**Background**

A toy distributor supplies electronics and toy chains. It needs a tracked robot that a child of eight or more drives from a phone over WiFi, seeing and hearing what the robot sees and hears. The chains review their range every year and may ask for another colour between seasons. Their service desks handle returns with a screwdriver and no bench.

**Goals**

- Live picture and sound at 20 m in the open over 2.4 GHz WiFi, and a usable picture in an unlit room.
- The view tilts up by at least 30 degrees and the lens rises to at least 120 mm over the floor. It stays where it is put without draining the battery, and survives a child forcing it.
- At least 0.7 m/s on a hard floor, and turning on the spot.
- A closed hold for cargo of 60 x 50 x 15 mm, opened with one hand. With the lid open it carries 3 N.
- 0.8 h of running per charge, and recharging within 4 h.

**Constraints**

- 50,000 a year.
- Packed for the carton: at most 300 mm long, 220 mm wide and 120 mm high. In use: at most 250 mm high.
- At most 1.1 kg with battery.
- Clears objects 12 mm high between its tracks.
- A child may lean on it with 100 N.
- Dry rooms, carpet fluff, 0 to 40 °C.
- EN 71-1 and IEC 62115, with the drop tests. The battery is reached only with a tool, and the fastener stays with the toy.
- The existing dock has two sprung pins side by side, 40 mm apart, and gives 0.5 A from below.
- Battery and tracks can be changed without opening the body.
- A new colour needs no new tools and no painting.

The maker is a toy factory with plastics and rubber moulding, a tool room, presses, printing and assembly lines. Its suppliers cover die casting, springs, turned and headed parts, sheet metal, motors, batteries, circuit boards and packaging.

The designer's answer:

**What turning on the spot costs**

The hardest regular duty is a turn on the spot with cargo. At the limits, 1.1 kg plus 3 N is 13.8 N. A soft rubber track carries little between its wheels, so I put all the weight on the wheels and take a friction of 0.8.

The brief leaves room for a wheelbase of 170 mm, but scrubbing torque grows with it. I choose 114 mm between axles and 173 mm between tracks. The turning moment is 0.8 x 13.8 N x 57 mm = 0.63 N m. That is 3.6 N per track, or 0.12 N m at a sprocket with 34 mm effective radius. A 170 mm wheelbase would ask 0.18 N m, almost all that the drive below can give.

**Two motors back to back**

Each track has its own size 280 motor: 7.2 V, 10 mN m and 2 A at stall, so 5 mN m per ampere. Both lie across the hull, tail to tail, with their gears beside the side walls. This fits a hull 120 mm wide between the wheels.

A single worm stage would be shorter, but at about 35% efficiency the turn would draw 1.5 A a side. Three spur stages of 3.4, 3.7 and 3.8 give 47.8:1 at about 61%, and the turn draws 0.84 A. The driver limits each motor to 1.33 A, which gives 6.65 mN m x 47.8 x 0.61 = 0.19 N m.

A sprocket turn moves the track 36 x 5.88 = 212 mm. At 12,000 motor rpm that is 0.89 m/s. At 6 V, near the end of the charge, the missing 1.2 V / 0.005 V s = 240 rad/s, or 2,300 rpm, leaves about 0.72 m/s.

Acetal and nylon gears alternate through the train, so every mesh pairs unlike plastics. The gearbox is one ABS moulding used twice, the second turned over as the cover. All seats lie in the joint face, so motors, gears and shafts are laid in from above.

**Tracks without a tensioner**

Each track is one rubber loop 11.4 mm wide, moulded 2.4% short and stretched on. With a modulus near 5.5 MPa, a band of 11.4 x 2.5 mm pulls 5.5 x 28.5 x 0.0237 = 3.7 N per run. At the current limit the two runs differ by 0.19 N m / 34 mm = 5.6 N, so the slack run keeps about 1 N and stays on its teeth while the rubber is new.

A wheel with a flange on both sides of the track would need mould slides all round its rim. I split it into a toothed wheel and a screwed-on drum, and each opens straight. The drum ends at its flange, which is 1.6 mm thick. A barrel 12 mm wide behind it would hang less than 3 mm over the floor and narrow the clear middle from 154 to 133 mm.

The wheels stand well out from the hull, so their axles are steel. If a child's 100 N lands on two wheels, each takes 50 N at the track. At the front axle's shoulder the lever is 20.4 mm, and 1,020 N mm on a 5 mm section (12.3 mm³) is 83 MPa. The rear shaft is similar. At 100,000 of each a year, both are cold headed. The front axle is seated in a rib and in a thickened hull wall.

**Getting the lens up and back into the carton**

A fixed mast with its lens at 120 mm breaks the packed height. A tilting head on the nose packs well but leaves the lens low. I use a long arm that folds into a recess of the deck. Its pivot is 87.5 mm behind the lens, just ahead of the hump. Folded, the lens is at 84.5 mm. At 35 degrees it is at about 135 mm.

The arm weighs about 40 g, so it asks at most 0.4 N x 90 mm = 36 N mm. A plain spur drive would need current to hold that. A single-start worm with a lead angle of 4.8 degrees holds it unpowered. Worm and two spur stages give 40 x 5 x 8 = 1600:1, and 20 degrees a second needs 5,300 rpm from a size 130 motor.

The worm also means that a child's hand cannot drive the train backwards. A sprung dog clutch before the last stage should slip near 0.3 N m at the arm, about 3.4 N at the lens. Two leaf switches end the travel.

**A hold that keeps crumbs out of the gears**

The tub is a separate moulding under the deck's hatch, closed to the inside except at the hinge. Its floor is about 61 mm wide at the narrow end and 70 mm long. Two torsion springs lift the lid when a finger slides the latch back 2.5 mm, and lugs on the tub stop it at 90 degrees.

**Shells and colour**

Hull, deck, side panels, arm, lid and tub are ABS, injection moulded with the colour in the material. Hull and deck walls are 2 mm. The side panels close the gap under the deck's wings, which neither the hull's nor the deck's tool could form in a straight pull.

**Supply and leads**

Six NiMH AA cells give 7.2 V x 1.3 Ah = 9.4 Wh. At a mean 9 W, 0.8 h takes 7.2 Wh. The pack lies low and crosswise between the axles.

The peak current is two motors at 1.33 A, 0.5 A for the lift and about 0.4 A for electronics and lamps: 3.6 A. It passes a 15 A plug and a 5 A slide switch.

Camera, WiFi module, speaker, antenna, motors and switches are bought. Five infrared LEDs stand in an arch over the lens. The antenna stands clear of the deck and folds forward on its knuckle.

The nine sockets on the control board differ in pin count or pitch, so no plug matches the wrong one. Leads from the arm are tied at forks near the pivot. Those of the lamps and the light sensor also have slack in the nose for lifting the deck.

**Building and mending it**

The front axles are pressed into the hull from inside and the contacts from below. Switch, boards, speaker and the closed gearbox follow from above. The deck is built up separately with antenna, cargo bay, arm, lift and side panels, then lowered on and held by six screws from below. Each track is assembled with its two wheels and drums and slides onto the axles as a set.

To change a track, undo two wheel screws, pull the set off and remove the drums' six screws. The battery is behind a sliding door with one captive screw.

**Check against the brief**

- Packed size: met, about 263 x 195 x 108 mm of 300 x 220 x 120. Height in use: met, 222 mm of 250.
- Mass: met, 976 g of 1,100.
- Clearance: met over the middle 154 mm, with 15.5 mm under the switch knob. Missed close beside the tracks, where the drums' flanges and screw heads reach almost to the floor. Before release the buyer must say whether the 4 mm or so that stays low beside each track is acceptable; whether the bare flange holds the track in a turn is to be tested.
- Speed: met by calculation at 7.2 V, 0.89 m/s against 0.7. At 6 V the 0.72 m/s is close to the limit and is to be tested.
- Turning on the spot: met by calculation for short turns, 0.12 N m against 0.19. The motors' 0.75 A resettable fuses may trip in a long loaded spin on a grippy floor. The turn draws 0.84 A, so this stays open: the fuses must hold that at 40 °C if the windings' heating allows it, or the motors must be larger.
- View: met, 35 degrees against 30 and 135 mm against 120, held by the worm. Forcing by a child: to be tested, as the slip torque depends on friction in the clutch.
- Cargo: met. The 60 x 50 x 15 mm lies lengthwise on the floor of 61 x 70 mm, with about 18 mm of height under the shut lid, and 3 N on the tub's four screws is 0.75 N each. Opening with one hand: drawn so, but the springs' free angle has still to be worked out against the lid's weight.
- Running time: met by calculation, 1.04 h at 9 W from a new pack against 0.8 h.
- Charging: met, 1.3 Ah x 1.2 / 0.5 A = 3.1 h of the 4 allowed. Dock pins: met, studs 40 mm apart.
- 100 N lean: to be tested. The steel is lightly stressed, but the deck, the gearbox, the hull's seats and the wheels are plastic.
- Radio range, picture in the dark, temperature, fluff, drop tests and both standards: to be tested.
- Tool-only battery access with a captive screw, changes without opening the body, and new colours: met.
- Repair with a screwdriver: met for tracks, battery, control board, WiFi module and gearbox, which screws and plugs hold. Parts that are glued, soldered or pressed in are changed together with what holds them, such as the camera with the whole arm.

Two weak spots are not settled. The gearbox has no seals, only a closed case; if fluff gets in during the test, its shafts need felt rings. The tracks cannot be retensioned as the rubber ages, and after losing a quarter of its pull the slack run hangs loose at the current limit. The rubber's relaxation must be measured before release, and the loop moulded shorter or the front axle made adjustable if it loses that much.

Weak spots I accept: the lift has no position sensor between its end switches. The sleeping electronics still draw about 0.1 mA, so the power switch should be off in storage.

design.py (build123d, millimetres) builds the pieces and their assembly, and ends with product, the parts list, where each made piece names the folder of its shop programs. Its other words: bodies: what moves as one, the first standing still; joins: how the copies of a body hold; joints: a tree, each at 0 in the pose drawn; holds_by: the pair that keeps a setting, or hand, or load; flexible: thin and springy; stops: copies that meet at the end of a range; couples: gears, screws, belts and cables; rolls: how it runs on the floor; springs: their two ends; cables: drawn only; order: each copy with the way it comes from, and how far; show: about six seconds of the product at work; along: threaded on before the wire is fixed; bends: pressed aside as the other moves; in_place: wound, tied or threaded where it sits; carries: the load of its use; yearly: how many are made in a year; spec: the ratings, loads, sizes and flows of such a product; drives: what moves each axis; tools: tool points with their payload. Part 1 of 3:

FILE: design.py
"""WiFi camera tank. +x is its left, -y is forward, and the front axle lies at y = 0."""

import math
from functools import cache

from build123d import *


WALL, THIN, DRAFT, LAP = 2, 1.6, 1, 1.3
BIG, SMALL = (2.6, 10), (2, 6)  # tapping screws for plastics: diameter, length
SIDES = (1, -1)

# Deck. An outline lists the corners (x, y, radius) of its left half, from the front to the rear.
NOSE_PLAN = [(0, -94, 240), (38, -89, 7), (44.5, -44, 110)]
DECK_PLAN = NOSE_PLAN + [(91.5, 32.5, 20), (85, 100, 300), (64.5, 166.5, 10), (0, 174, 450)]
DECK_LINE = [(-98, 60), (-92.5, 68.5), (-86, 75.7), (-77, 82.3), (-65, 87.2), (-46, 90.8), (-20, 93.7), (12, 94.8), (50, 93.9), (95, 91), (135, 86.4), (180, 79.3)]  # y, z along the middle
CAMBER_R, EDGE_R = 480, 4.5
NOSE_SEAM_Z, SKIRT_END, WING_Z, WING_FALL = 66, -17.5, 79.2, 0.04
SPINE = [(-90, 90.3, 29), (-70, 98.5, 32.5), (-50, 103.4, 35.5), (-30, 106.3, 37), (-10, 107.7, 37), (10, 108.2, 34.5), (30, 107.8, 30.5), (50, 106.6, 27),
         (70, 104.2, 23), (90, 100.3, 19), (110, 95.2, 15), (130, 89.2, 11), (150, 82.3, 7)]  # y, crown, radius of arm, hump and lid
GROOVE_W, RELIEF = 0.7, 0.4
DECK_GROOVES = [[(33.5, -65), (34.8, -14), (47.3, -21), (33.5, -65)],
                [(34.4, 63), (35, -11), (48.5, -18), (61, 8), (80, 34), (82, 40), (81, 60), (78.3, 79), (37.5, 72)],
                [(61, 8), (49.8, 14), (48, 35), (49, 55), (51.3, 74.3)],
                [(37.5, 75), (78, 82), (69, 120), (56.5, 158), (53, 161), (43.5, 162), (42, 152)],
                [(28.9, 9.5), (31, 9), (30, 63)]]
LID_GROOVES = [[(30, 60), (30.5, 97), (23.5, 111), (24, 156)]]
NOSE_PAD = [(36, -46.5), (36.7, -26.5), (42.3, -28)]
PAD_STRIPS = [((54.8, 16), (60, 13), (17, 27.3)), ((63, 105), (69.5, 105.5), (-7.7, 30))]  # two front corners, and the run to the rear
PAD_SHARES = [(0, 0.24), (0.3, 0.48), (0.54, 1)]
ANTENNA_AT, ANTENNA_Z, KNUCKLE_Z, ANTENNA_STEM, ANTENNA_PAD = (-49.5, 92.5), 88.7, 98, 9, 2.3
ANTENNA_GRIP, BARB_ROOM = 5.5, 0.15  # the depth of its seat, which gives the legs of its foot their length to bend in
ANTENNA_LINE = [(6.5, 91.5), (6.5, 108), (6.2, 118), (4.5, 177), (3.5, 177.5), (3.4, 222)]  # r, z
ANTENNA_RINGS = [116, 120.5, 130, 134.5, 203.5, 208]
STATUS_AT, STATUS_Z = (45.5, -7), 84.6
BODY_SCREWS = [(27, -64, 62), (43.5, -28, 76), (49, 140.8, 68)]  # x, y, top of the hull's tower
WING_SCREWS = [(70, 10), (84, 52), (76, 99)]

# Hull and side panels
HULL_X, HULL_END, FLOOR_Z, WAIST_Z, PANEL_END, BILGE_R = 60, 160, 17, 40, 148, 4
HULL_PLAN = NOSE_PLAN + [(HULL_X, -19.5, 7), (HULL_X, HULL_END, 8), (0, HULL_END + 4, 600)]
KEEL = [(-100, 63.5, 0), (-70, 50.5, 150), (-24, 26, 110), (0, FLOOR_Z, 20), (146, FLOOR_Z, 20), (172, 43, 0)]  # y, z, radius
BULGE_X, BULGE_Y, BULGE_Z, BULGE_R = 81, (39, 75.5), (20, 50), 7
PANEL_ARC, PANEL_TAB = [(0, 66), (17, 74.5), (34, 66)], [(-18, 66), (-10, 66), (-7, 67.5), (-6, 71), (-6, 78)]
SPEAKER_SLOTS, SLOT_X = (-61.5, -58, -54.5), (1, 8.3)
SPEAKER_AT, SPEAKER_D, SPEAKER_Z, SPEAKER_H, SPEAKER_SCREW_X = (0, -56), 28, 55, 5, 19.5
STRAP_Z = SPEAKER_Z + SPEAKER_H + 1  # a foam pad of 1.5 is squeezed under the strap
BAY, BAY_TOP, BAY_WALL, DOOR, DOOR_SLIDE = (-52.5, 49.5, 6.4, 60.6), 35, 1.6, (-54, 50.8, 4.6, 62.4), 4.4  # x0, x1, y0, y1
DOOR_HOOKS, HOOK_W, HOOK_REACH, HOOK_TOP = range(-42, 40, 20), 4, 2.2, 20.2  # along both long edges, under the ends of the cells
DOOR_SCREW, DOOR_WEB, DOOR_BOSS_Z, DOOR_NUT_Z = (41, 16), (19.2, 20.4), 24.8, 26
CAPTIVE_SCREW, DOOR_NUT, CONTACT_NUT = (2.5, 10, 4, 1.9), (2.5, 3.5, 4), (3, 5.5, 2.4)  # thread, length, threaded length, neck; thread, hole, length; thread, across flats, height
PACK_AT, PACK_SIZE, PACK_STOP = (-7.7, 33.5, 26.1), (88, 52, 15), 36.8  # six AA cells in a sleeve, with 89 x 53.5 clear at the bay's ceiling
PLUG_AT, PLUG_SIZE, LEAD_HOLE = (46.2, 40), (5.2, 10.2, 10.5), (45, 55)  # the battery's plugs lie beside it: width, height, and length of each
STUB_RIB = (46, 49)
BOARD_AT, BOARD_SIZE, BOARD_HOLES = (0, 34, 42), (78, 50, 1.6), [(35, -21), (35, 21)]
SOCKETS = {"battery": (32.5, 7.5, 90, 2, 3.96), "switch": (22, 19, 0, 3, 3.96), "tracks": (-22, 20.5, 0, 4, 2.5), "charge": (34.3, -4, 90, 2, 2.5), "lift motor": (19.5, -13, 90, 2, 2),
           "arm": (-21, -20.5, 0, 4, 2), "WiFi": (-34.5, -6, 90, 5, 2), "limits": (21, -20.5, 0, 4, 1.5), "status": (34.3, -12.5, 90, 2, 1.5)}  # on the control board, no two alike: x, y, angle, pins, pitch
WIFI_AT, WIFI_SIZE, WIFI_HOLES = (0, 110, 27), (46, 32, 1.2), [(19.5, -12.5), (19.5, 12.5)]
SWITCH_AT, SWITCH_EARS, SWITCH_TRAVEL = (0, 132, 25), 9, 3
CONTACT_AT, CONTACT_PAD, CONTACT_L, TAG_T = (20, 132), 3.2, 7.5, 0.8

# Camera arm, drawn folded
PIVOT, LIFT_POSE, LIFT_MOST = (5, 87), 23, 35
ARM_PLAN = [(0, -86.3, 0), (25.5, -86.3, 3), (30.5, -38, 300), (27, 34, 0), (0, 34, 0)]  # the middle of the gap round the arm
ARM_GAP, SEAM_Y, SEAM_BOW, SEAM_X = 1.1, 28, 18, 27.6
ARM_RIM = [(-92, 74.5), (-84, 78.2), (-70, 83), (-55, 86.2), (-30, 88.8), (-5, 90), (36, 90.5)]  # y, z of the seam between shell and floor
ARM_BELLY = [(-90, 73.3, 0.3), (-70, 80.4, 4.2), (-50, 84.5, 5.2), (-30, 86.4, 5), (-10, 87.4, 4.6), (10, 87.8, 4.2)]  # y, z at the edge, sag
RECESS_FLOOR, RECESS_END, RECESS_R = [(-92, 68), (-72, 71), (-50, 75.3), (-30, 78.6), (-4, 82), (40, 86)], -3, 2.4
FACE_FOOT, FACE_LEAN, FACE_BLEND, HOOD_BLEND = (-86, 77.5), 34, 2.5, 0.8
LENS_Y, LENS_Z, LENS_D, HOOD_R, HOOD_FOOT = -84.5, 84.5, 7.5, 7.5, 81
LAMPS, LAMP_PROUD = [(0, 94), (9.1, 89.8), (13.3, 84.5)], 1.4  # x, z
EYE_AT, EYE_D, EYE_Z = (10, -42), 2.2, 99.4
MICROPHONE, LIGHT_SENSOR = (6, 2.7), (5.1, 2.1)  # diameter, height
ARM_SCREWS, FLOOR_END = [(21.5, -52), (21.5, -16)], -4
EAR_X, EAR_WEB, EAR_TOP, EAR_SCREW = (15.8, 22.2), 2.8, 95.5, (19, PIVOT[0])
LAMP_BOARD_Y, LAMP_BOARD_T = -65, 1.2
LAMP_BOARD = [(0, 86.5, 0), (4, 86.5, 1), (4, 81, 0.5), (17.5, 81, 0.5), (17.5, 91.5, 2), (7, 97.5, 10), (0, 97.5, 0)]  # x, z
LAMP_PADS = [(-7.6, 93.6), (-4.9, 95)]  # x, z of plus and minus
CABLE_FORK = (9, -19, 90.5)  # where the leads pass a fork, which a cable tie on them bears against
CAMERA_Z, CAMERA_SCREWS, MICROPHONE_SOCKET = 88.6, [(5.5, -55.5), (-5.5, -32.5)], (6.5, -48)
HOLDER_W, HOLDER_Y, BARREL_D = 8.5, (-76.6, -71.6), 7.8  # the camera's square lens holder and its barrel

# Cargo bay, lid and latch, drawn shut
LID_PLAN = [(0, 62, 0), (34.5, 62, 1.5), (36.8, 102, 300), (42.5, 153.3, 1.5), (0, 153.6, 0)]  # the middle of the gap round the lid
LID_GAP, LID_T, LID_HUMP_T, LID_RIB, LID_OPEN, HINGE, HATCH_END = 0.5, 2.4, 1.8, 0.8, 90, (144.5, 78), 154.8
LID_RIBS, LID_CROSS_RIB, LID_EAR_X, LID_STOP = [(11.5, 107), (25, 62)], 107, (34.6, 36.8), (32.8, 145.7, 70.6)  # x and front end of the long ribs
TUB_PLAN, TUB_FLOOR = [(0, 63, 0), (31.3, 63, 4), (35.3, 129.5, 4), (0, 138, 100)], 65
TUB_LEDGE, TUB_LUG_X, TUB_SLOT_Y, TUB_SCREWS = 3.4, (42.9, 44.9), 133, [(41.5, 70, 83.8), (45, 120, 78.8)]  # x, y, end of the deck's boss
HINGE_PIN_L, COIL_R, COIL_WIRE, COIL_TURNS, COIL_PITCH, COIL_X, COIL_LEG, COIL_RISE = 90, 2.15, 0.6, 7, 0.66, 42.3, 9, 13
BOLT_Y, BOLT_Z, BOLT_W, BOLT_TRAVEL, BUTTON_Y, BUTTON_W = (60.1, 82.5), (95, 97.8), 9.6, 2.5, (69.5, 78.5), 6.6
BUTTON_PROUD, GRIP_Y, GRIP_Z = 1.2, (74, 77.4), 105.2  # two low ribs give the fingertip a hold
LATCH_SCREW, LATCH_SEAT, LATCH_SPRING = (10.3, 73), 92.5, (3, 0.2, 7.5)  # x, y; z; outside diameter, wire, fitted length

# Wheels and tracks. Places along an axle are x on the left side.
AXLE_Z, WHEELBASE = 35, 114
WHEEL_FACE, LIP_BACK, GROOVE_BACK, DRUM_FACE = 97.5, 92.5, 80.3, 78.7
LIP_R, BARREL_R, GROOVE_R, TOOTH_R = 34.3, 28.7, 30.8, 32.7
LIP_STEP, HUB_RECESS = (94, 0.4), (5.8, 0.5)  # x and depth; radius and depth
HUB_FACE, HUB_R, HUB_RING_R, HUB_RING_X, HUB_SEAT, HUB_BACK, HUB_WELL_D = 91.5, 7.8, 11.4, 86, 86, 61, 7.6
SPOKES, SPOKE_BACK, DISH = 6, 82.4, [(8, 84.6), (31, 94.2)]  # r, x of the spokes' face
SPOKE_PLAN = [(10.2, 2.9), (18.5, 3.3, 20), (28.8, 7.4)]
DIMPLE_AT, DIMPLE_D = (25.8, 3.1), 1.9
SPROCKET_TEETH, TRACK_LUGS = 36, 75
DRUM_SCREWS, DRUM_SCREW_R = 3, 26.8
TRACK_X, TRACK_W, TRACK_R, BAR_R, LUG_H = 86.4, 11.4, 34.4, 35, 1.6
TRACK_SPAN, TRACK_INNER_R = WHEELBASE - 2.6, TOOTH_R - 0.8  # as moulded in 70 Shore A: 2.4% short of its wheels, which stretch it to 3.7 N
SHAFT_D, SHAFT_HEX, SHAFT_X, STEP_X, STUB_D, STUB_TIP_D, AXLE_SCREW, TAP_DEPTH = 5.94, 5, (34.5, 84), 66, 7, 5, (3, 8), 9

# Track drives, each a size 280 motor and three spur stages of (module, pinion, wheel)
STAGES = [(0.5, 10, 34), (0.5, 10, 37), (0.6, 10, 38)]
SHIFT, ADDENDUM, BACKLASH = 0.3, 0.9, 0.12
PIN_D, PIN_BORE, PRESS_BORE = 2, 2.15, 1.96
MOTOR_D, MOTOR_L, MOTOR_SHAFT, FRONT_BOSS, REAR_BOSS, TERMINAL_W = 24.2, 30.5, 10, (6.15, 1.7), (10, 2.3), 8.5
BOX_X, BOX_DEEP, BOX_WALL = (38, 54.6), 12.7, 1.7  # the gear room
GEAR_X = [(39.2, 42.2), (42.8, 46.8), (47.4, 53.2)]  # the wheel of each stage
BOX_SCREWS, BOX_OWN_SCREW, BOX_PEGS, BOX_PIN_L = [(31, 96.5), (31.5, 124), (51.6, 132)], (31.5, 110), [(31, 103.5), (-30.5, 118)], 18
BUSH, BUSH_BORE = (8, 4, 10, 1), 6  # outside diameter, length, flange diameter and thickness
SECOND_Y, FIRST_Y, MOTOR_Y = (WHEELBASE - sum(m * (a + b) / 2 for m, a, b in STAGES[k:]) for k in (2, 1, 0))
MOTOR_X = BOX_X[0] - BOX_WALL - 0.2

# Camera lift: a size 130 motor, a worm, two spur stages and a slip clutch
WORM, WORM_TEETH, WORM_L, LIFT_STAGES = (0.5, 6), 40, 14, [(0.5, 10, 50), (0.6, 10, 80)]  # the worm's module and pitch diameter
CLUTCH_WAY, WORM_WHEEL_WAY, SECTOR_SPAN, VANE = -55, -20, (-61.8, -12.2), (13.2, 7)  # the vane's radius and half angle
SECTOR_X, CLUTCH_WHEEL_X, WORM_WHEEL_X, LIFT_HUB_X, SPRING_SEAT_X = (-10.4, -6.4), (-4.8, -2.6), (-1.5, 1.5), 7, 8.4
LIFT_HEX, LIFT_COLLAR_D, LIFT_COLLAR_X, TRUNNION_D, CASE_X, LIFT_PIN_L = 5, 6, (10, 15.5), 8.6, 11, 26
DOGS, DOG_H, DOG_FLANK = 4, 0.7, 55  # the flanks' angle from the axis
TAIL_STOP_Z = 89  # the top of the case, which the arm's tail meets two degrees past the upper limit switch
LIFT_MOTOR, LIFT_MOTOR_Z = (20.1, 15.1, 25), 71.6  # across, over the flats, length
CASE_SCREWS, CASE_LUGS, LUG_Z = [(1.3, 50.1), (34.6, 79), (53.3, 50.1)], [(33, 22), (33, 48)], (80, 82.4)
LEAF_R, LEAF_PRESS = (11.5, 26, 32), 3  # tip, root and end of a limit switch from the pivot; degrees by which the vane bends it


def corner_points(corners, inset):
    """For each corner (x, y, radius) of an anticlockwise outline, moved in by inset: where its arc starts, its middle and its end."""
    points = [Vector(x, y) for x, y, _ in corners]
    for k, (*_, radius) in enumerate(corners):
        come, go = (points[k] - points[k - 1]).normalized(), (points[(k + 1) % len(points)] - points[k]).normalized()
        turn = math.atan2(come.cross(go).Z, come.dot(go))
        inward = Vector(0, 0, 1).cross(come + go).normalized()
        tip = points[k] + inward * inset / math.cos(turn / 2)
        radius = max(radius - math.copysign(1, turn) * inset, 0.3) if radius else 0
        leg = radius * abs(math.tan(turn / 2))
        if abs(turn) > 1e-6:
            yield tip - come * leg, tip + inward * math.copysign(radius / math.cos(turn / 2) - radius, turn), tip + go * leg


def outline(corners, inset=0.0):
    """A face on XY through corners (x, y) or (x, y, radius), moved in by inset."""
    corners = [(*c, 0)[:3] for c in corners]
    if sum(a[0] * b[1] - a[1] * b[0] for a, b in zip(corners, corners[1:] + corners[:1])) < 0:
        corners = corners[::-1]
    arcs, edges = list(corner_points(corners, inset)), []
    for (start, middle, end), following in zip(arcs, arcs[1:] + arcs[:1]):
        if (end - start).length > 1e-6:
            edges.append(Edge.make_three_point_arc(start, middle, end))
        edges.append(Edge.make_line(end, following[0]))
    return Face(Wire(edges))


def plan(half):
    """The corners of an outline that is symmetric about x = 0, from its left half."""
    return half + [(-x, *rest) for x, *rest in half[::-1] if x]


def oblong(x0, x1, y0, y1, radius=0.0):
    return [(x0, y0, radius), (x1, y0, radius), (x1, y1, radius), (x0, y1, radius)]


def prism(corners, z0, z1, draft=DRAFT, inset=0.0):
    """The outline at z0, moved in by inset and drawn to z1 with that draft."""
    base = Pos(0, 0, z0) * outline(corners, inset)
    if not draft:
        return Solid.extrude(base, (0, 0, z1 - z0))
    end = Pos(0, 0, z1) * outline(corners, inset + abs(z1 - z0) * math.tan(math.radians(draft)))
    return Solid.make_loft([base.outer_wire(), end.outer_wire()], ruled=True)


def across(corners, x0, x1, draft=0.0, inset=0.0):
    """An outline in (y, z) at x0, drawn to x1."""
    return Plane.YZ * prism(corners, x0, x1, draft, inset)


def along(corners, y0, y1, draft=0.0, inset=0.0):
    """An outline in (x, z) at y0, drawn to y1."""
    return Plane.XZ * prism(corners, -y0, -y1, draft, inset)


def block(x0, x1, y0, y1, z0, z1, draft=0.0, radius=0.0):
    return prism(oblong(x0, x1, y0, y1, radius), z0, z1, draft)


def post(at, d, z0, z1, draft=0.5):
    """A round post or hole of diameter d at z0 that narrows toward z1."""
    base = Plane((*at, z0), z_dir=(0, 0, z1 - z0))
    height = abs(z1 - z0)
    return Solid.make_cone(d / 2, d / 2 - height * math.tan(math.radians(draft)), height, base) if draft else Solid.make_cylinder(d / 2, height, base)


def post_x(at, d, x0, x1, draft=0.5):
    return Plane.YZ * post(at, d, x0, x1, draft)


def post_y(at, d, y0, y1, draft=0.5):
    return Plane.XZ * post(at, d, -y0, -y1, draft)


def pilot(at, screw, z0, z1):
    """The cored hole that a tapping screw cuts its thread in."""
    return post(at, 0.8 * screw[0] + 0.04, z0, z1)


def boss(at, screw, top, foot, floor):
    """A screw boss that stands on foot, with its hole from top to floor."""
    taper = 2 * abs(top - foot) * math.tan(math.radians(0.5))
    return post(at, 2.1 * screw[0] + 0.2 + taper, foot, top) - pilot(at, screw, top, floor)


def both(*solids):
    """The solids and their mirror images on the right side."""
    return [*solids, *(s.mirror(Plane.YZ) for s in solids)]


def pairs(places):
    return [(side * x, *rest) for x, *rest in places for side in SIDES if x or side > 0]


def polar(centre, radius, angle):
    return centre[0] + radius * math.cos(math.radians(angle)), centre[1] + radius * math.sin(math.radians(angle))


def between(rows, at, column=1):
    """Reads a table of rows by straight lines."""
    a, b = next((a, b) for a, b in zip(rows, rows[1:]) if at <= b[0] or b is rows[-1])
    return a[column] + (b[column] - a[column]) * (at - a[0]) / (b[0] - a[0])


def under(points, depth=0.0, bottom=40):
    """The face on YZ beneath a smooth line through the points, or beneath a line that lies depth under it."""
    line = Edge.make_spline([Vector(*p) for p in points])
    if depth:
        spots = [(k / 40) ** 1.5 for k in range(41)]
        line = Edge.make_spline([line @ s + (line % s).cross(Vector(0, 0, depth)) for s in spots])
    start, end = line @ 0, line @ 1
    return Plane.YZ * Face(Wire([line, *Wire.make_polygon([end, (end.X, bottom), (start.X, bottom), start], close=False).edges()]))


def below(points, depth=0.0):
    """All that lies under a smooth line in (y, z), across the width of the arm."""
    return Solid.extrude(Pos(-40, 0, 0) * under(points, depth), (80, 0, 0))


def deck_z(x, y):
    return between(DECK_LINE, y) - x * x / (2 * CAMBER_R)


def spine_z(x, y, wall=0.0):
    crown, radius = between(SPINE, y), between(SPINE, y, 2)
    return crown - radius + math.sqrt((radius - wall) ** 2 - x * x)


def wing_z(y):
    return WING_Z - WING_FALL * y


def face_y(z):
    """Where the arm's slanted face lies at that height."""
    return FACE_FOOT[0] + (z - FACE_FOOT[1]) * math.tan(math.radians(FACE_LEAN))


@cache
def camber(depth=0.0):
    """All that lies depth or more under the deck's cambered top."""
    return Solid.make_loft([Pos(x, 0, -x * x / (2 * CAMBER_R)) * under(DECK_LINE, depth).outer_wire() for x in (-110, 0, 110)])


@cache
def spine(wall=0.0):
    """The cigar that arm, hump and lid are cut from."""
    return Solid.make_loft([Wire.make_circle(radius - wall, Plane((0, y, crown - radius), x_dir=(0, 0, -1), z_dir=(0, 1, 0))) for y, crown, radius in SPINE])


@cache
def deck_body(wall=0.0):
    """The deck and its hump as one solid, wall under the skin."""
    with BuildPart() as body:
        add(prism(plan(DECK_PLAN), 54.5, 110, inset=wall - 0.2))
        add(camber(wall), mode=Mode.INTERSECT)
        fillet(max(body.faces(), key=lambda f: f.center().Z).edges(), EDGE_R - wall)
        add(spine(wall) & block(-40, 40, wall - 4, 149, 70, 120))
    return body.part


def grooves(lines):
    """The cutter for panel lines on both sides of the deck."""
    with BuildSketch() as cuts:
        for line in lines:
            for a, b in zip(line, line[1:]):
                SlotCenterPoint((Vector(a) + Vector(b)) / 2, b, GROOVE_W)
    return both(*(s for f in cuts.faces() for s in (Solid.extrude(Pos(0, 0, 70) * f, (0, 0, 27)) - camber(RELIEF)).solids()))


def pads():
    """The raised panels on both sides of the deck."""
    shapes = [[(*p, 0.4) for p in NOSE_PAD]]
    for inner, outer, run in PAD_STRIPS:
        shapes += [[(x + run[0] * s, y + run[1] * s, 0.8) for (x, y), s in ((inner, a), (outer, a), (outer, b), (inner, b))] for a, b in PAD_SHARES]
    return both(*(((prism(s, 70, 100, 0) & camber(-RELIEF)) - camber(1)).solid() for s in shapes))


def seam_y(x):
    return SEAM_Y - SEAM_BOW * (x / SEAM_X) ** 2


def ahead_of_seam(shift):
    """All that lies ahead of the bowed seam between arm and hump."""
    x, y = 36, seam_y(36) + shift
    bow = Edge.make_bezier((x, y), (0, 2 * (SEAM_Y + shift) - y), (-x, y))
    face = Face(Wire([bow, *Wire.make_polygon([(-x, y), (-x, -100), (x, -100), (x, y)], close=False).edges()]))
    return Solid.extrude(Pos(0, 0, 60) * face, (0, 0, 60))


def arm_ring(inset, z0, z1):
    """The arm's outline in plan, drafted toward z1."""
    return prism(plan(ARM_PLAN), z0, z1, inset=inset)


def keel(wall=0.0):
    """All that lies wall or more above the hull's underside."""
    return across(KEEL + [(KEEL[-1][0], 130), (KEEL[0][0], 130)], -100, 100, inset=wall)


def bulge(wall, end):
    """The blister on the left side between the wheels, from the waist to its lower or upper end."""
    way = math.copysign(1, end - WAIST_Z)
    corners = [(45, BULGE_Y[0] - 2, 0), (BULGE_X, BULGE_Y[0], BULGE_R), (BULGE_X, BULGE_Y[1], BULGE_R), (45, BULGE_Y[1] + 2, 0)]
    with BuildPart() as body:
        add(prism(corners, WAIST_Z - 6 * way, end + 4 * way, 2, wall - 0.2))
        lid = Plane((BULGE_X, 0, end - way * wall), z_dir=(-0.05, 0, -way))
        split(bisect_by=lid)
        cap = body.faces().sort_by(Axis.Z, reverse=way > 0)[0]
        fillet([e for e in cap.edges() if e.center().X > 52], BULGE_R - 0.8 - wall)
    return body.part


@cache
def hull_body(wall=0.0):
    """The hull as one solid, wall under the skin."""
    with BuildPart() as body:
        add(prism(plan(HULL_PLAN), NOSE_SEAM_Z + 20, 5, inset=wall - 0.35))
        add(keel(wall), mode=Mode.INTERSECT)
        walls = body.faces().filter_by(lambda f: abs(f.normal_at().Z) < 0.1)
        bottom = body.faces().filter_by(lambda f: f.normal_at().Z < -0.1)
        fillet([e for e in bottom.edges() if e in walls.edges()], BILGE_R - wall)
    return body.part


@cache
def belly(wall=0.0):
    """All that lies wall or more above the arm's underside."""
    sections = []
    for y, z, sag in ARM_BELLY:
        left, right = Vector(32, y, z + wall + 0.25 * sag), Vector(-32, y, z + wall + 0.25 * sag)
        sides = Wire.make_polygon([right, (-32, y, 100), (32, y, 100), left], close=False)
        sections.append(Wire([Edge.make_three_point_arc(left, (0, y, z + wall - sag), right), *sides.edges()]))
    return Solid.make_loft(sections)


def behind_face(wall=0.0):
    """All that lies wall or more behind the arm's slanted face."""
    return across([(face_y(65), 65), (60, 65), (60, 120), (face_y(120), 120)], -40, 40, inset=wall)


def hood(wall, foot, y0, y1):
    """The arch round the lens."""
    arch = plan([(HOOD_R + 0.02 * (LENS_Z - foot), foot - wall), (HOOD_R - 0.15, LENS_Z + HOOD_R, HOOD_R - 0.3)])
    lean = 0.2 * wall
    return along(arch, y1, y0 - 0.5, 2, wall - 0.4) & across([(y0 - lean, LENS_Z - 20), (0, LENS_Z - 20), (0, LENS_Z + 20), (y0 + lean, LENS_Z + 20)], -20, 20)


def turned(profile):
    """The solid of a profile (r, z) or (r, z, radius) about Z."""
    return Solid.revolve(Plane.XZ * outline(profile), 360, Axis.Z)


def ring_of(count, solid, first=0.0):
    return [Rot(0, 0, first + 360 * k / count) * solid for k in range(count)]


def hexagon(across_flats):
    return [polar((0, 0), across_flats / math.sqrt(3), 60 * k) for k in range(6)]


def dish(depth=0.0):
    """All that lies depth or more behind the face of the spokes."""
    return Rot(0, 0, 180 / SPOKES) * turned([(DISH[1][0], 75), (DISH[0][0], 75)] + [(r, z - depth) for r, z in DISH])


@cache
def wheel_blank():
    """A wheel without its bore, axis along Z."""
    spoke = SPOKE_PLAN + [(29.8, 0)] + [(x, -y, *r) for x, y, *r in SPOKE_PLAN[::-1]]
    with BuildPart() as wheel:
        with BuildSketch(Plane.XZ):
            add(outline([(BARREL_R + 0.2, GROOVE_BACK), (GROOVE_R - 0.15, GROOVE_BACK), (GROOVE_R, 95), (TOOTH_R - 0.3, 95), (TOOTH_R - 0.2, LIP_BACK), (LIP_R, LIP_BACK),
                         (LIP_R - 0.02, LIP_STEP[0]), (LIP_R - LIP_STEP[1], LIP_STEP[0]), (LIP_R - LIP_STEP[1] - 0.06, WHEEL_FACE, 1.5), (31.9, WHEEL_FACE, 0.4), (31.5, 96.7), (29.4, 96.7, 0.6), (BARREL_R, 94.2)]))
            add(outline([(0, HUB_BACK), (5, HUB_BACK), (5.25, HUB_RING_X - 1.8), (HUB_RING_R - 1.7, HUB_RING_X - 1.8), (HUB_RING_R - 1.5, SPOKE_BACK - 2), (HUB_RING_R - 0.1, SPOKE_BACK - 2),
                         (HUB_RING_R, HUB_RING_X + 0.6, 0.4), (HUB_RING_R - 1.4, HUB_RING_X + 0.6, 0.4), (HUB_RING_R - 1.7, HUB_RING_X), (HUB_R + 0.3, HUB_RING_X), (HUB_R, HUB_FACE, 1.6),
                         (HUB_RECESS[0], HUB_FACE), (HUB_RECESS[0] - 0.1, HUB_FACE - HUB_RECESS[1]), (HUB_WELL_D / 2 + 0.1, HUB_FACE - HUB_RECESS[1], 0.5), (HUB_WELL_D / 2, HUB_SEAT), (0, HUB_SEAT)]))
        revolve(axis=Axis.Z)
        # Spokes: channels, open at the back, each with a V rib
        channel = (prism(spoke, 95, SPOKE_BACK) & dish()) - (prism([(12.5, 1.2), (19, 1.6), (27.8, 5), (27.8, -5), (19, -1.6), (12.5, -1.2)], 80, 95) & dish(1.8))
        rib = (prism([(14, 0.25), (29, 1.3), (29, -1.3), (14, -0.25)], 80, 96, 0) & dish(-0.4)) - dish(0.8)
        add(ring_of(SPOKES, channel + rib))
        with PolarLocations(HUB_RING_R - 1, SPOKES):
            add(post((0, 0), 1.7, HUB_RING_X - 0.5, HUB_RING_X + 1.4, 2))
        # Teeth for the track, bosses for the drum's screws, and two dimples in each spoke
        add(ring_of(SPROCKET_TEETH, prism([(30.2, 1.1), (TOOTH_R + 0.1, 0.8), (TOOTH_R + 0.1, -0.8), (30.2, -1.1)], 95.5, GROOVE_BACK, 0.5), 180 / SPROCKET_TEETH))
        with PolarLocations(0, DRUM_SCREWS):
            add(post((DRUM_SCREW_R, 0), 4.7, 95, GROOVE_BACK) & dish(1.2))
        with PolarLocations(DRUM_SCREW_R, DRUM_SCREWS):
            add(pilot((0, 0), SMALL, GROOVE_BACK, 89.8), mode=Mode.SUBTRACT)
        with PolarLocations(0, SPOKES):
            add([post((DIMPLE_AT[0], side * DIMPLE_AT[1]), DIMPLE_D, 96, between(DISH, DIMPLE_AT[0]) - 0.6, 0) for side in SIDES], mode=Mode.SUBTRACT)
    return wheel.part


def make_sprocket():
    with BuildPart() as sprocket:
        add(wheel_blank())
        # Round seat, hexagon socket and screw hole
        add(turned([(0, HUB_BACK), (3.5, HUB_BACK), (SHAFT_D / 2 + 0.08, HUB_BACK + 0.5), (SHAFT_D / 2 + 0.04, STEP_X + 0.5), (0, STEP_X + 0.5)]), mode=Mode.SUBTRACT)
        add(prism(hexagon(SHAFT_HEX + 0.05), SHAFT_X[1], SHAFT_X[1] - 12, -0.5), mode=Mode.SUBTRACT)
        add(post((0, 0), SHAFT_D + 0.08, STEP_X + 0.5, SHAFT_X[1] - 12), mode=Mode.SUBTRACT)
        add(post((0, 0), AXLE_SCREW[0] + 0.3, SHAFT_X[1], HUB_FACE, 0), mode=Mode.SUBTRACT)
    return sprocket.part


def make_idler():
    with BuildPart() as idler:
        add(wheel_blank())
        # A greased running seat at each end, and a shoulder
        add(turned([(0, HUB_BACK), (4, HUB_BACK), (STUB_D / 2 + 0.14, HUB_BACK + 0.4), (STUB_D / 2 + 0.1, STEP_X + 0.2), (STUB_TIP_D / 2 + 0.29, STEP_X + 0.2),
                    (STUB_TIP_D / 2 + 0.1, HUB_SEAT), (0, HUB_SEAT)]), mode=Mode.SUBTRACT)
    return idler.part


def make_drum():
    with BuildPart() as drum:
        with BuildSketch(Plane.XZ):
            add(outline([(LIP_R, DRUM_FACE, 0.5), (LIP_R, GROOVE_BACK), (BARREL_R - 0.1, GROOVE_BACK),
                         (BARREL_R - 0.1, GROOVE_BACK + 1.4), (BARREL_R - 0.5, GROOVE_BACK + 1.8), (BARREL_R - 1.4, GROOVE_BACK + 1.8), (BARREL_R - 1.5, DRUM_FACE)]))
        revolve(axis=Axis.Z)
        with PolarLocations(DRUM_SCREW_R, DRUM_SCREWS):
            add(post((0, 0), 5.6, DRUM_FACE, GROOVE_BACK, 0))
            add([post((0, 0), 5.1, GROOVE_BACK, GROOVE_BACK + 3, 0), post((0, 0), 2.3, DRUM_FACE, GROOVE_BACK, 0)], mode=Mode.SUBTRACT)
    return drum.part


def track_places():
    """Where each lug lies along the track: the foot of its radius on the line between the axles, and the radius's direction."""
    radius = (TRACK_R + TOOTH_R) / 2
    bend = math.pi * radius
    for k in range(TRACK_LUGS):
        run = k * 2 * (bend + TRACK_SPAN) / TRACK_LUGS
        half, run = divmod(run + bend / 2, bend + TRACK_SPAN)
        way = -1 if half == 1 else 1
        yield Location((way * (TRACK_SPAN / 2 - max(run - bend, 0)), 0), 180 * half - 90 + math.degrees(min(run, bend) / radius))


def make_track():
    tip, root = TRACK_INNER_R - LUG_H, TRACK_INNER_R + 0.5
    lug = outline([(tip, -1.3, 0.4), (root, -1.7), (root, 1.7), (tip, 1.3, 0.4)])
    bar = outline([(TRACK_R - 0.5, -1.2), (BAR_R, -0.6), (BAR_R, 0.6), (TRACK_R - 0.5, 1.2)])
    with BuildPart() as track:
        with BuildSketch():
            SlotCenterToCenter(TRACK_SPAN, 2 * TRACK_R)
            SlotCenterToCenter(TRACK_SPAN, 2 * TRACK_INNER_R, mode=Mode.SUBTRACT)
            add([place * face for place in track_places() for face in (lug, bar)])
        extrude(amount=TRACK_W / 2, both=True)
    return track.part


def involute(module, count, shift):
    """The face of a 20 degree spur gear, with a tooth on +X."""
    pressure, pitch_r = math.radians(20), module * count / 2
    base, tip, root = pitch_r * math.cos(pressure), pitch_r + module * (ADDENDUM + shift), pitch_r - module * (1.25 - shift)
    thickness = module * (math.pi / 2 + 2 * shift * math.tan(pressure)) - BACKLASH / 2

    def flank(r, side, k):
        roll = math.acos(min(base / r, 1))
        half = thickness / (2 * pitch_r) + math.tan(pressure) - pressure - math.tan(roll) + roll
        return polar((0, 0), r, 360 * k / count + side * math.degrees(half))

    middle, edges = 0.55 * root + 0.45 * tip, []
    for k in range(count):
        edges += [Edge.make_three_point_arc(flank(root, -1, k), flank(middle, -1, k), flank(tip, -1, k)), Edge.make_line(flank(tip, -1, k), flank(tip, 1, k)),
                  Edge.make_three_point_arc(flank(tip, 1, k), flank(middle, 1, k), flank(root, 1, k)), Edge.make_line(flank(root, 1, k), flank(root, -1, k + 1))]
    return Face(Wire(edges))


def pinion(stage, z0, z1):
    return Solid.extrude(Pos(0, 0, z0) * involute(stage[0], stage[1], SHIFT), (0, 0, z1 - z0))


def gear(stage, z0, z1):
    return Solid.extrude(Pos(0, 0, z0) * involute(stage[0], stage[2], -SHIFT), (0, 0, z1 - z0))


def hull_rim(drop=0.0):
    """All that lies above the hull's rim, or above a line that far inside it."""
    line = [(-110, NOSE_SEAM_Z), (SKIRT_END, NOSE_SEAM_Z), (SKIRT_END + 3, WAIST_Z), (PANEL_END - 4, WAIST_Z), (PANEL_END + 3, 100), (-110, 100)]
    return across(line, -100, 100, inset=-drop)


def hull_wall(inset):
    return prism(plan(HULL_PLAN), NOSE_SEAM_Z + 40, 5, inset=inset - 0.7)


def deck_rim(rise=0.0):
    """All that lies below the deck's rim."""
    line = [(-110, 40), (190, 40), (190, wing_z(190)), (SKIRT_END + 0.5, wing_z(SKIRT_END)), (SKIRT_END, NOSE_SEAM_Z), (-110, NOSE_SEAM_Z)]
    return across(line, -110, 110, inset=-rise)


@cache
def trough(wall=0.0):
    """The room that the arm folds into, and wall round it."""
    with BuildPart() as room:
        add(arm_ring(-ARM_GAP / 2 - wall - 0.4, 110, 60))
        add(below(RECESS_FLOOR, wall), mode=Mode.SUBTRACT)
        floor = min(room.faces(), key=lambda f: f.normal_at().Z)
        fillet([e for e in floor.edges() if e.center().Y < ARM_PLAN[-1][1]], RECESS_R + wall)
    return room.part


def recess(wall, end):
    """The trough as far back as end."""
    return trough(wall) & across([(-91, 61), (end - 1.8, 61), (end + 1.6, 109), (-91, 109)], -40, 40)


def under_bevel(shift, depth, fall, runs):
    """What lies under a bevel along the seam, where the arm's tail dips under the hump."""
    sections = []
    for x in ((SEAM_X + 0.9) * (k / 6 - 1) for k in range(13)):
        top = [(x, seam_y(x) + shift + run, spine_z(x, seam_y(x), depth) - fall * run) for run in runs]
        sections.append(Wire.make_polygon([*top, *((x, y, 84) for _, y, _ in top[::-1])]))
    return Solid.make_loft(sections)


def flange_z(y):
    """The underside of the side panel's flange."""
    return wing_z(y) + 0.7


def lug_seat(face):
    """Where the drafted lower (0) or upper (1) face of a lift lug lies at its screw."""
    return LUG_Z[face] + (1 - 2 * face) * (CASE_LUGS[0][0] - CASE_X) * math.tan(math.radians(0.5))


def hatch(wall=0.0):
    """The opening for the lid, and wall round it."""
    corners = plan([(x, HATCH_END if y > 150 else y, r) for x, y, r in LID_PLAN])
    return prism(corners, 115, 70, 0.5, -LID_GAP / 2 - wall - 0.2) if wall else prism(corners, 115, 70, -0.5, 0.2 - LID_GAP / 2)


def make_deck():
    skin = deck_body(1)
    with BuildPart() as deck:
        add(deck_body())
        add(grooves(DECK_GROOVES), mode=Mode.SUBTRACT)
        add(pads())
        add(deck_body(WALL), mode=Mode.SUBTRACT)
        add(deck_rim(), mode=Mode.SUBTRACT)
        add(hull_wall(0.95) & block(-70, 70, -100, SKIRT_END + 2, 60, NOSE_SEAM_Z + LAP + 0.2), mode=Mode.SUBTRACT)
        # Recess for the arm, open behind its pivot
        add(recess(WALL, RECESS_END) & skin)
        add(trough() & ahead_of_seam(0.4), mode=Mode.SUBTRACT)
        add(under_bevel(0.4, 0.4, 0.54, (-1.5, 8)), mode=Mode.SUBTRACT)
        # Cargo hatch: its rim runs down to the tub's ledge, and has a notch in front that the bolt catches in
        add((hatch(1.5) & skin & block(-50, 50, 50, TUB_SLOT_Y - 0.5, 115, 70, 0.5)) - camber(TUB_LEDGE - 0.05))
        add([hatch(), block(-5.8, 5.8, 55, 65, 88, BOLT_Z[1] + 0.05, 1)], mode=Mode.SUBTRACT)
        # Seat of the antenna, and socket of the status lamp
        add(post(ANTENNA_AT, 17.5, ANTENNA_Z - ANTENNA_PAD, 95, 0) & camber(1))
        add(post(ANTENNA_AT, 14.4, ANTENNA_Z - ANTENNA_PAD + 0.2, ANTENNA_Z, 0))
        add(post(ANTENNA_AT, ANTENNA_STEM + 2 * THIN + 0.3, ANTENNA_Z - 1, ANTENNA_Z - ANTENNA_GRIP, DRAFT))  # a collar with a level end for both barbs
        add([post(ANTENNA_AT, 14.4, ANTENNA_Z, 95, 0), Pos(*ANTENNA_AT) * keyed_round(ANTENNA_STEM + 0.15, 80, 95)], mode=Mode.SUBTRACT)
        add(post(STATUS_AT, 6, deck_z(*STATUS_AT) - 1, STATUS_Z + 1))
        add([post(STATUS_AT, 3.2, STATUS_Z, STATUS_Z + 5.6), post(STATUS_AT, 1.4, STATUS_Z, 100, 0)], mode=Mode.SUBTRACT)
        # Bosses for the hull, the side panels, the cargo tub and the lift
        add([boss((x, y), BIG, z, between(RECESS_FLOOR, y) + 3, between(RECESS_FLOOR, y) - 2) - trough(1) for x, y, z in pairs(BODY_SCREWS[:1])])
        add([boss((x, y), BIG, z, deck_z(x, y) - 1.1, deck_z(x, y) - 2) for x, y, z in pairs(BODY_SCREWS[1:])])
        add([boss((x, y), SMALL, flange_z(y) + THIN, deck_z(x, y) - 1, deck_z(x, y) - 2) for x, y in pairs(WING_SCREWS)])
        add([boss((x, y), SMALL, z, deck_z(x, y) - 1, deck_z(x, y) - 2) for x, y, z in pairs(TUB_SCREWS)])
        add([boss((x, y), BIG, lug_seat(1), deck_z(x, y) - 1, deck_z(x, y) - 2) for x, y in pairs(CASE_LUGS)])
    return deck.part


def keyed_round(d, z0, z1):
    """A round stem or hole with a flat at the rear."""
    return post((0, 0), d, z0, z1, 0) - block(-d, d, d / 2 - 0.6, d, z0 - 1, z1 + 1)


def screw_well(at, top, grow=0.0):
    """The well that a body screw goes up."""
    return post(at, 5.4 + 2 * grow, top - WALL + grow, 10, -0.6)


def battery_bay(grow=0.0):
    """The bay and the recess of its door, whose backing runs on to both side walls."""
    x0, x1, y0, y1 = DOOR
    return [prism(oblong(*BAY, 1.5), 16, BAY_TOP + grow, inset=-grow), prism(oblong(x0 - 2 * grow, x1 + DOOR_SLIDE + 2 * grow, y0, y1, 3), 16, FLOOR_Z + THIN + grow, 0, -0.2 - grow)]


def both_edges(*solids):
    """The solids on the door's front edge, and their mirror images on its rear edge."""
    return [*solids, *(s.mirror(Plane.XZ.offset(-(DOOR[2] + DOOR[3]) / 2)) for s in solids)]


def hook_window(x):
    """The x of both ends of the window that a door hook slides in."""
    return x - HOOK_W / 2 - 0.3, x + HOOK_W / 2 + DOOR_SLIDE + 0.3


def nut_pocket():
    """The door's nut, a knurled insert, is heat-set down to the floor of this pocket from inside the hull; the well over it takes the hot tip."""
    _, hole, length = DOOR_NUT
    mouth = DOOR_NUT_Z + length
    return post(DOOR_SCREW, hole, DOOR_NUT_Z, mouth, 0) + post(DOOR_SCREW, hole + 1.7, mouth, BAY_TOP + 3, -0.5)


def shaft_notch(grow=0.0):
    return across([(WHEELBASE - 4.6, AXLE_Z - 4.6, 4.3), (WHEELBASE + 4.6, AXLE_Z - 4.6, 4.3), (WHEELBASE + 5.5, 45), (WHEELBASE - 5.5, 45)], 55, 70, inset=-grow)


def stub_bore():
    """The bore for a front axle: tight in the rib, a close fit in the wall."""
    return post_x((0, AXLE_Z), STUB_D - 0.06, STUB_RIB[0] - 1, 54, 0) + post_x((0, AXLE_Z), STUB_D + 0.04, 54, 64, 0)

def make_hull():
    within = hull_body(1)
    x0, y0, z0 = SWITCH_AT
    with BuildPart() as hull:
        add([hull_body(), *both(bulge(0, BULGE_Z[0]))])
        add([hull_body(WALL), *both(bulge(WALL, BULGE_Z[0]))], mode=Mode.SUBTRACT)
        # The rim, with a lip inside it
        add([hull_rim(-LAP), hull_rim() - hull_wall(1.05)], mode=Mode.SUBTRACT)
        add(block(-70, 70, PANEL_END - 5, 175, 60, 100) - camber(WALL + 0.2), mode=Mode.SUBTRACT)
        add(both(shaft_notch()), mode=Mode.SUBTRACT)
        # Towers of the body screws
        add([post((x, y), 8.4, z, 12, -0.6) & within for x, y, z in pairs(BODY_SCREWS)])
        x, y, _ = BODY_SCREWS[1]
        add(both((Pos(x, y) * Rot(0, 0, -32) * block(3.5, 10.5, -0.8, 0.8, 20, NOSE_SEAM_Z - 2, 0.3)) & within))
        add([screw_well((x, y), z) + post((x, y), BIG[0] + 0.3, z - 3, z + 1, 0) for x, y, z in pairs(BODY_SCREWS)], mode=Mode.SUBTRACT)
        # Ribs and wall pads for the front axles
        rib = block(STUB_RIB[0] - 0.2, STUB_RIB[1] + 0.2, -8, BAY[2] - 0.5, 16, AXLE_Z + 7, 0.5) + block(STUB_RIB[0] + 1, HULL_X, -8, -6.2, 16, WAIST_Z - 1, 0.5)
        pad = block(54.8, HULL_X - 1.8, -7, 5.5, 16, WAIST_Z + LAP, 0.5) + block(54.8, 57.6, -7, 5.5, 16, AXLE_Z + 8, 0.5)
        add(both((rib + pad) & within))
        add(both(stub_bore()), mode=Mode.SUBTRACT)
        # Battery bay: windows and entry notches for the door's hooks, the nut's boss and a rib that stop the pack, and the hole for its leads
        add([s & within for s in battery_bay(BAY_WALL)])
        add(battery_bay(), mode=Mode.SUBTRACT)
        ledge, tip = FLOOR_Z + THIN, DOOR[2] - HOOK_REACH - 0.3
        for start, end in map(hook_window, DOOR_HOOKS):
            add(both_edges(block(start, end, tip, BAY[2] + 1, ledge, HOOK_TOP + 0.4), block(start + DOOR_SLIDE + 0.1, end, tip, DOOR[2], 16, ledge + 0.5)), mode=Mode.SUBTRACT)
        add([post(DOOR_SCREW, 2 * (DOOR_SCREW[0] - PACK_STOP), BAY_TOP + 0.5, DOOR_BOSS_Z), block(PACK_STOP, PACK_STOP + 1.4, BAY[3] - 5, BAY[3] + 0.8, BAY_TOP + 1, 21.5, 0.5)])
        add([nut_pocket(), post(DOOR_SCREW, CAPTIVE_SCREW[0] + 0.4, DOOR_BOSS_Z, DOOR_NUT_Z, 0), post(LEAD_HOLE, 3.2, BAY_TOP - 1, BAY_TOP + 3, 0)], mode=Mode.SUBTRACT)
        # Speaker well and its slots
        add((post(SPEAKER_AT, SPEAKER_D + 3, SPEAKER_Z + 1.5, 30, -0.5) - post(SPEAKER_AT, SPEAKER_D - 1.6, SPEAKER_Z + 2, 29) - post(SPEAKER_AT, SPEAKER_D + 0.3, SPEAKER_Z, 60, 0)) & within)
        add([boss((x, SPEAKER_AT[1]), SMALL, STRAP_Z, 35, STRAP_Z - 10) & within for x in (SPEAKER_SCREW_X, -SPEAKER_SCREW_X)])
        add(both(*(block(*SLOT_X, y - 0.8, y + 0.8, 38, 52, 0.5, 0.7) for y in SPEAKER_SLOTS)), mode=Mode.SUBTRACT)
        # Bosses for gearbox, boards and switch; the switch's slot, the reset hole and the seats of the charge contacts
        floor = FLOOR_Z + WALL
        add([boss(at, BIG, AXLE_Z - WALL, floor - 0.5, floor) for at in pairs(BOX_SCREWS)])
        add([boss((x, BOARD_AT[1] + y), SMALL, BOARD_AT[2], BAY_TOP + 1, BAY_TOP + BAY_WALL) for x, y in pairs(BOARD_HOLES)])
        add([boss((x, WIFI_AT[1] + y), SMALL, WIFI_AT[2], floor - 0.5, floor) for x, y in pairs(WIFI_HOLES)])
        add([boss((x0 + side * SWITCH_EARS, y0), SMALL, z0, floor - 0.5, floor - 0.5) for side in SIDES])
        add([post(at, 8, floor - 0.5, FLOOR_Z + CONTACT_PAD) for at in pairs([CONTACT_AT])])
        add([block(x0 - 4.5, x0 + 4.5, y0 - 2.5, y0 + 2.5, 16, 20, 0, 1), post(WIFI_AT[:2], 2, 16, 20, 0), *(post(at, 3.93, 16, 22, 0) for at in pairs([CONTACT_AT]))], mode=Mode.SUBTRACT)
    return hull.part


def make_left_panel():
    top = lambda y: flange_z(y) + THIN + 0.15
    edge = [(SKIRT_END + 0.2, NOSE_SEAM_Z), (SKIRT_END + 3.15, WAIST_Z), (PANEL_END - 4.2, WAIST_Z), (PANEL_END, top(PANEL_END)), (-9, top(-9)), (-9, wing_z(-9) - 0.2), (SKIRT_END + 0.7, wing_z(SKIRT_END) - 0.2)]
    with BuildPart() as panel:
        add(across(edge, 54, 65))
        add(hull_wall(0), mode=Mode.INTERSECT)
        add(hull_wall(0.95) - hull_rim(-LAP - 0.2), mode=Mode.SUBTRACT)
        add(bulge(0, BULGE_Z[1]) & along([(59, WAIST_Z), (90, WAIST_Z + 0.3), (90, 60), (59, 60)], 30, 85))
        add([hull_wall(WALL), bulge(WALL, BULGE_Z[1])], mode=Mode.SUBTRACT)
        # Flange that closes the wing, with a level seat and an open slot for each screw
        flange = across([(-7, flange_z(-7) - 0.3), (PANEL_END - 0.5, flange_z(PANEL_END) - 0.3), (PANEL_END - 0.5, top(PANEL_END) - 0.03), (-7, top(-7) - 0.03)], HULL_X - 0.6, 95, 0.5)
        seats = [across(oblong(y - 3.2, y + 3.2, flange_z(y) - 0.009 * (x - 59), flange_z(y) + THIN + 0.009 * (x - 59)), 59, 95, 0.5) for x, y in WING_SCREWS]
        rooms = [block(HULL_X + 1, 96, y - 2.8, y + 2.8, 70, 90) for x, y in WING_SCREWS]
        add(flange.cut(*rooms).fuse(*seats) & prism(plan(DECK_PLAN), 70, 90, 0, WALL + 0.9))
        add([prism([(x - 1.1, y - 1.1, 1), (96, y - 1.25), (96, y + 1.25), (x - 1.1, y + 1.1, 1)], 70, 90, 0) for x, y in WING_SCREWS], mode=Mode.SUBTRACT)
        # The lines of the wheel arch and of the deck's tab, which is part of the panel
        with BuildSketch(Plane.YZ.offset(HULL_X - 2)) as lines:
            SlotArc(Edge.make_three_point_arc(*PANEL_ARC), GROOVE_W)
            for a, b in zip(PANEL_TAB, PANEL_TAB[1:]):
                SlotCenterPoint((Vector(a) + Vector(b)) / 2, b, GROOVE_W)
        add(extrude(lines.sketch, amount=3, mode=Mode.PRIVATE) - hull_wall(RELIEF), mode=Mode.SUBTRACT)
    return panel.part


def make_right_panel():
    with BuildPart() as panel:
        add(mirror(make_left_panel(), Plane.YZ, mode=Mode.PRIVATE))
    return panel.part


def make_door():
    top = FLOOR_Z + THIN
    with BuildPart() as door:
        with BuildSketch(Plane.XY.offset(FLOOR_Z)):
            add(outline(oblong(*DOOR, 3)))
        extrude(amount=THIN)
        for x in DOOR_HOOKS:
            start, end = x - HOOK_W / 2, x + HOOK_W / 2
            hook = along([(start, top + 0.5), (start + 0.8, top + 0.05), (end, top + 0.05), (end, HOOK_TOP), (start, HOOK_TOP)], DOOR[2] - HOOK_REACH, DOOR[2] + 0.1)
            add(both_edges(hook + block(start, end, DOOR[2], BAY[2], top - 0.5, HOOK_TOP)))
        # The screw's neck runs in the web, and its thread drops into the room over it when it is undone
        add(post(DOOR_SCREW, 7.4, top - 0.5, DOOR_BOSS_Z, 1))
        add([post(DOOR_SCREW, 5.4, FLOOR_Z, DOOR_WEB[0], 1), post(DOOR_SCREW, CAPTIVE_SCREW[3] + 0.2, *DOOR_WEB, 0), post(DOOR_SCREW, 4.2, DOOR_WEB[1], DOOR_BOSS_Z, -1)], mode=Mode.SUBTRACT)
        with Locations((28, PACK_AT[1], FLOOR_Z)):
            with GridLocations(2.5, 0, 5, 1):
                Box(1.2, 16, 0.8, mode=Mode.SUBTRACT)
    return door.part


def make_speaker_strap():
    with BuildPart() as strap:
        with BuildSketch():
            SlotCenterToCenter(2 * SPEAKER_SCREW_X, 7)
            with GridLocations(2 * SPEAKER_SCREW_X, 0, 2, 1):
                Circle(SMALL[0] / 2 + 0.15, mode=Mode.SUBTRACT)
        extrude(amount=THIN)
        add(block(-15, 15, -0.6, 0.6, THIN, THIN + 2, 2))
    return strap.part


@cache
def crown(depth, hump_depth):
    """Deck and hump round the lid, each that deep under the skin."""
    return (camber(depth) + (spine(hump_depth) & block(-40, 40, 50, 149, 70, 120))) & block(-60, 60, 55 - depth, 160 + depth, 60 - depth, 120)


def lid_ear_pin():
    return post_x(HINGE, PIN_BORE, LID_EAR_X[0] - 1, 60, 0)


def make_lid():
    hy, hz = HINGE
    edge = prism(plan(LID_PLAN), 65, 115, 0, LID_GAP / 2)
    with BuildPart() as lid:
        add(crown(0, 0) & edge)
        add(grooves(LID_GROOVES), mode=Mode.SUBTRACT)
        add(crown(LID_T, LID_HUMP_T), mode=Mode.SUBTRACT)
        # Low ribs and a rim on the underside, notched for the springs
        rim = prism(plan(LID_PLAN), 66, 114, 0, LID_GAP / 2 + 0.15) - prism(plan(LID_PLAN), 65, 115, 0, LID_GAP / 2 + 1.2)
        ribs = [block(x - 0.5, x + 0.5, y + 0.9, 152.6, 66, 114) for x, y in pairs(LID_RIBS)] + [block(-36.5, 36.5, LID_CROSS_RIB, LID_CROSS_RIB + 1.1, 66, 114)]
        add((rim.fuse(*ribs) & crown(1, 1)) - crown(LID_T + LID_RIB, LID_HUMP_T + LID_RIB))
        add(both(post_x(HINGE, 2 * COIL_R + COIL_WIRE + 0.6, LID_EAR_X[1], 45, 0)), mode=Mode.SUBTRACT)
        # Hinge ears, and the middle one that straddles the pin
        ear = across([(hy - 11, 86), (hy - 11, hz + 4), (hy - 2, hz - 3.3, 3), (hy + 2.5, hz - 3.3, 3), (hy + 8.4, hz + 1), (hy + 8.4, 86)], 30, 40) & block(LID_EAR_X[0] - 0.05, LID_EAR_X[1] + 0.05, 120, 160, 86, 70, 0.5)
        tab = across([(hy - 6, 88), (hy - 2.6, hz - 1), (hy - 1.2, hz - 1), (hy - 1.2, hz + 1.2, 1), (hy + 1.2, hz + 1.2, 1), (hy + 1.2, hz - 1), (hy + 2.6, hz - 1), (hy + 6, 88)], -3, 3)
        add([s & camber(1) for s in [*both(ear), tab & block(-0.95, 0.95, 120, 160, 88, 70, 0.5)]])
        add(both(lid_ear_pin()), mode=Mode.SUBTRACT)
        # Window, guides and bosses of the latch
        add([s & spine(1) for s in both(block(BUTTON_W / 2 + 0.4, BOLT_W / 2 + 0.1, 64, BOLT_Y[1], 105, BOLT_Z[1] + 0.15, 0.5))])
        add([boss(at, SMALL, BOLT_Z[0], 104, 99.9) & spine(0.9) for at in pairs([LATCH_SCREW])])
        add(block(-BUTTON_W / 2 - 0.2, BUTTON_W / 2 + 0.2, BUTTON_Y[0], BUTTON_Y[1] + BOLT_TRAVEL, 99, 110, 0, 0.8), mode=Mode.SUBTRACT)
    return lid.part


def make_bolt():
    (y0, y1), (z0, z1) = BOLT_Y, BOLT_Z
    with BuildPart() as bolt:
        with BuildSketch(Plane.YZ):
            add(outline([(y0, z1), (y0, z1 - 0.5), (y0 + 2.3, z0), (y1 - 3, z0), (y1 - 3, z1)]))
        extrude(amount=BOLT_W / 2, both=True)
        add(block(-1.4, 1.4, y1 - 4, y1, z0, z1))
        add(block(-BUTTON_W / 2, BUTTON_W / 2, BUTTON_Y[0] - 0.03, BUTTON_Y[1] + 0.03, z1, 110, 0.5, 1) & spine(-BUTTON_PROUD))
        add([block(0.6 - BUTTON_W / 2, BUTTON_W / 2 - 0.6, y - 0.65, y + 0.65, GRIP_Z - 2, GRIP_Z, 3, 0.5) for y in GRIP_Y])
        add(block(-1.7, 1.7, BUTTON_Y[0] + THIN, BUTTON_Y[1] - THIN, z0, 102.2, 1, 0.6), mode=Mode.SUBTRACT)
    return bolt.part


def make_latch_cover():
    floor, half, end = BOLT_Z[0] - 0.05, BOLT_W / 2 + 0.2, BOLT_Y[1] + LATCH_SPRING[2]
    room = [(half, 63.8), (half, BOLT_Y[1] + 0.5), (1.7, BOLT_Y[1] + 0.5), (1.7, end)]
    with BuildPart() as cover:
        add(prism(plan([(x + 1.4, y + 1.4 * (y > 64), 0.5) for x, y in room]), BOLT_Z[0] - THIN, 97.4))
        add(prism(plan([(half, 60)] + room[1:]), floor, 99, 0), mode=Mode.SUBTRACT)
        for x, y in pairs([LATCH_SCREW]):
            add([post((x, y), 6.6, BOLT_Z[0], LATCH_SEAT - 1.8, 1), block(*sorted((x, x * 0.55)), y - 3, y + 3, BOLT_Z[0] - THIN, BOLT_Z[0])])
            add([post((x, y), 4.2, LATCH_SEAT, 90, -1), post((x, y), SMALL[0] + 0.3, 90, 99, 0)], mode=Mode.SUBTRACT)
    return cover.part


def tub_room(grow=0.0):
    with BuildPart() as room:
        add(prism(plan(TUB_PLAN), 100, TUB_FLOOR - grow, 1.5, -0.25 - grow))
        fillet(room.faces().sort_by(Axis.Z)[0].edges(), 1.5 + grow)
    return room.part


def tub_wells(grow=0.0):
    return [post((x, y), 4.8 + 2 * grow, z - grow, 100, -1) for x, y, z in pairs(TUB_SCREWS)]


def tub_pin():
    return post_x(HINGE, PIN_D - 0.02, LID_STOP[0] - 2, 70, 0)


def spring_pocket():
    """The room over the shelf that a lid spring's leg lies on."""
    return prism(oblong(36.5, TUB_LUG_X[0] + 0.1, TUB_SLOT_Y - 0.25, HINGE[0] - 4), HINGE[1] - COIL_R - COIL_WIRE / 2, 86, -3)
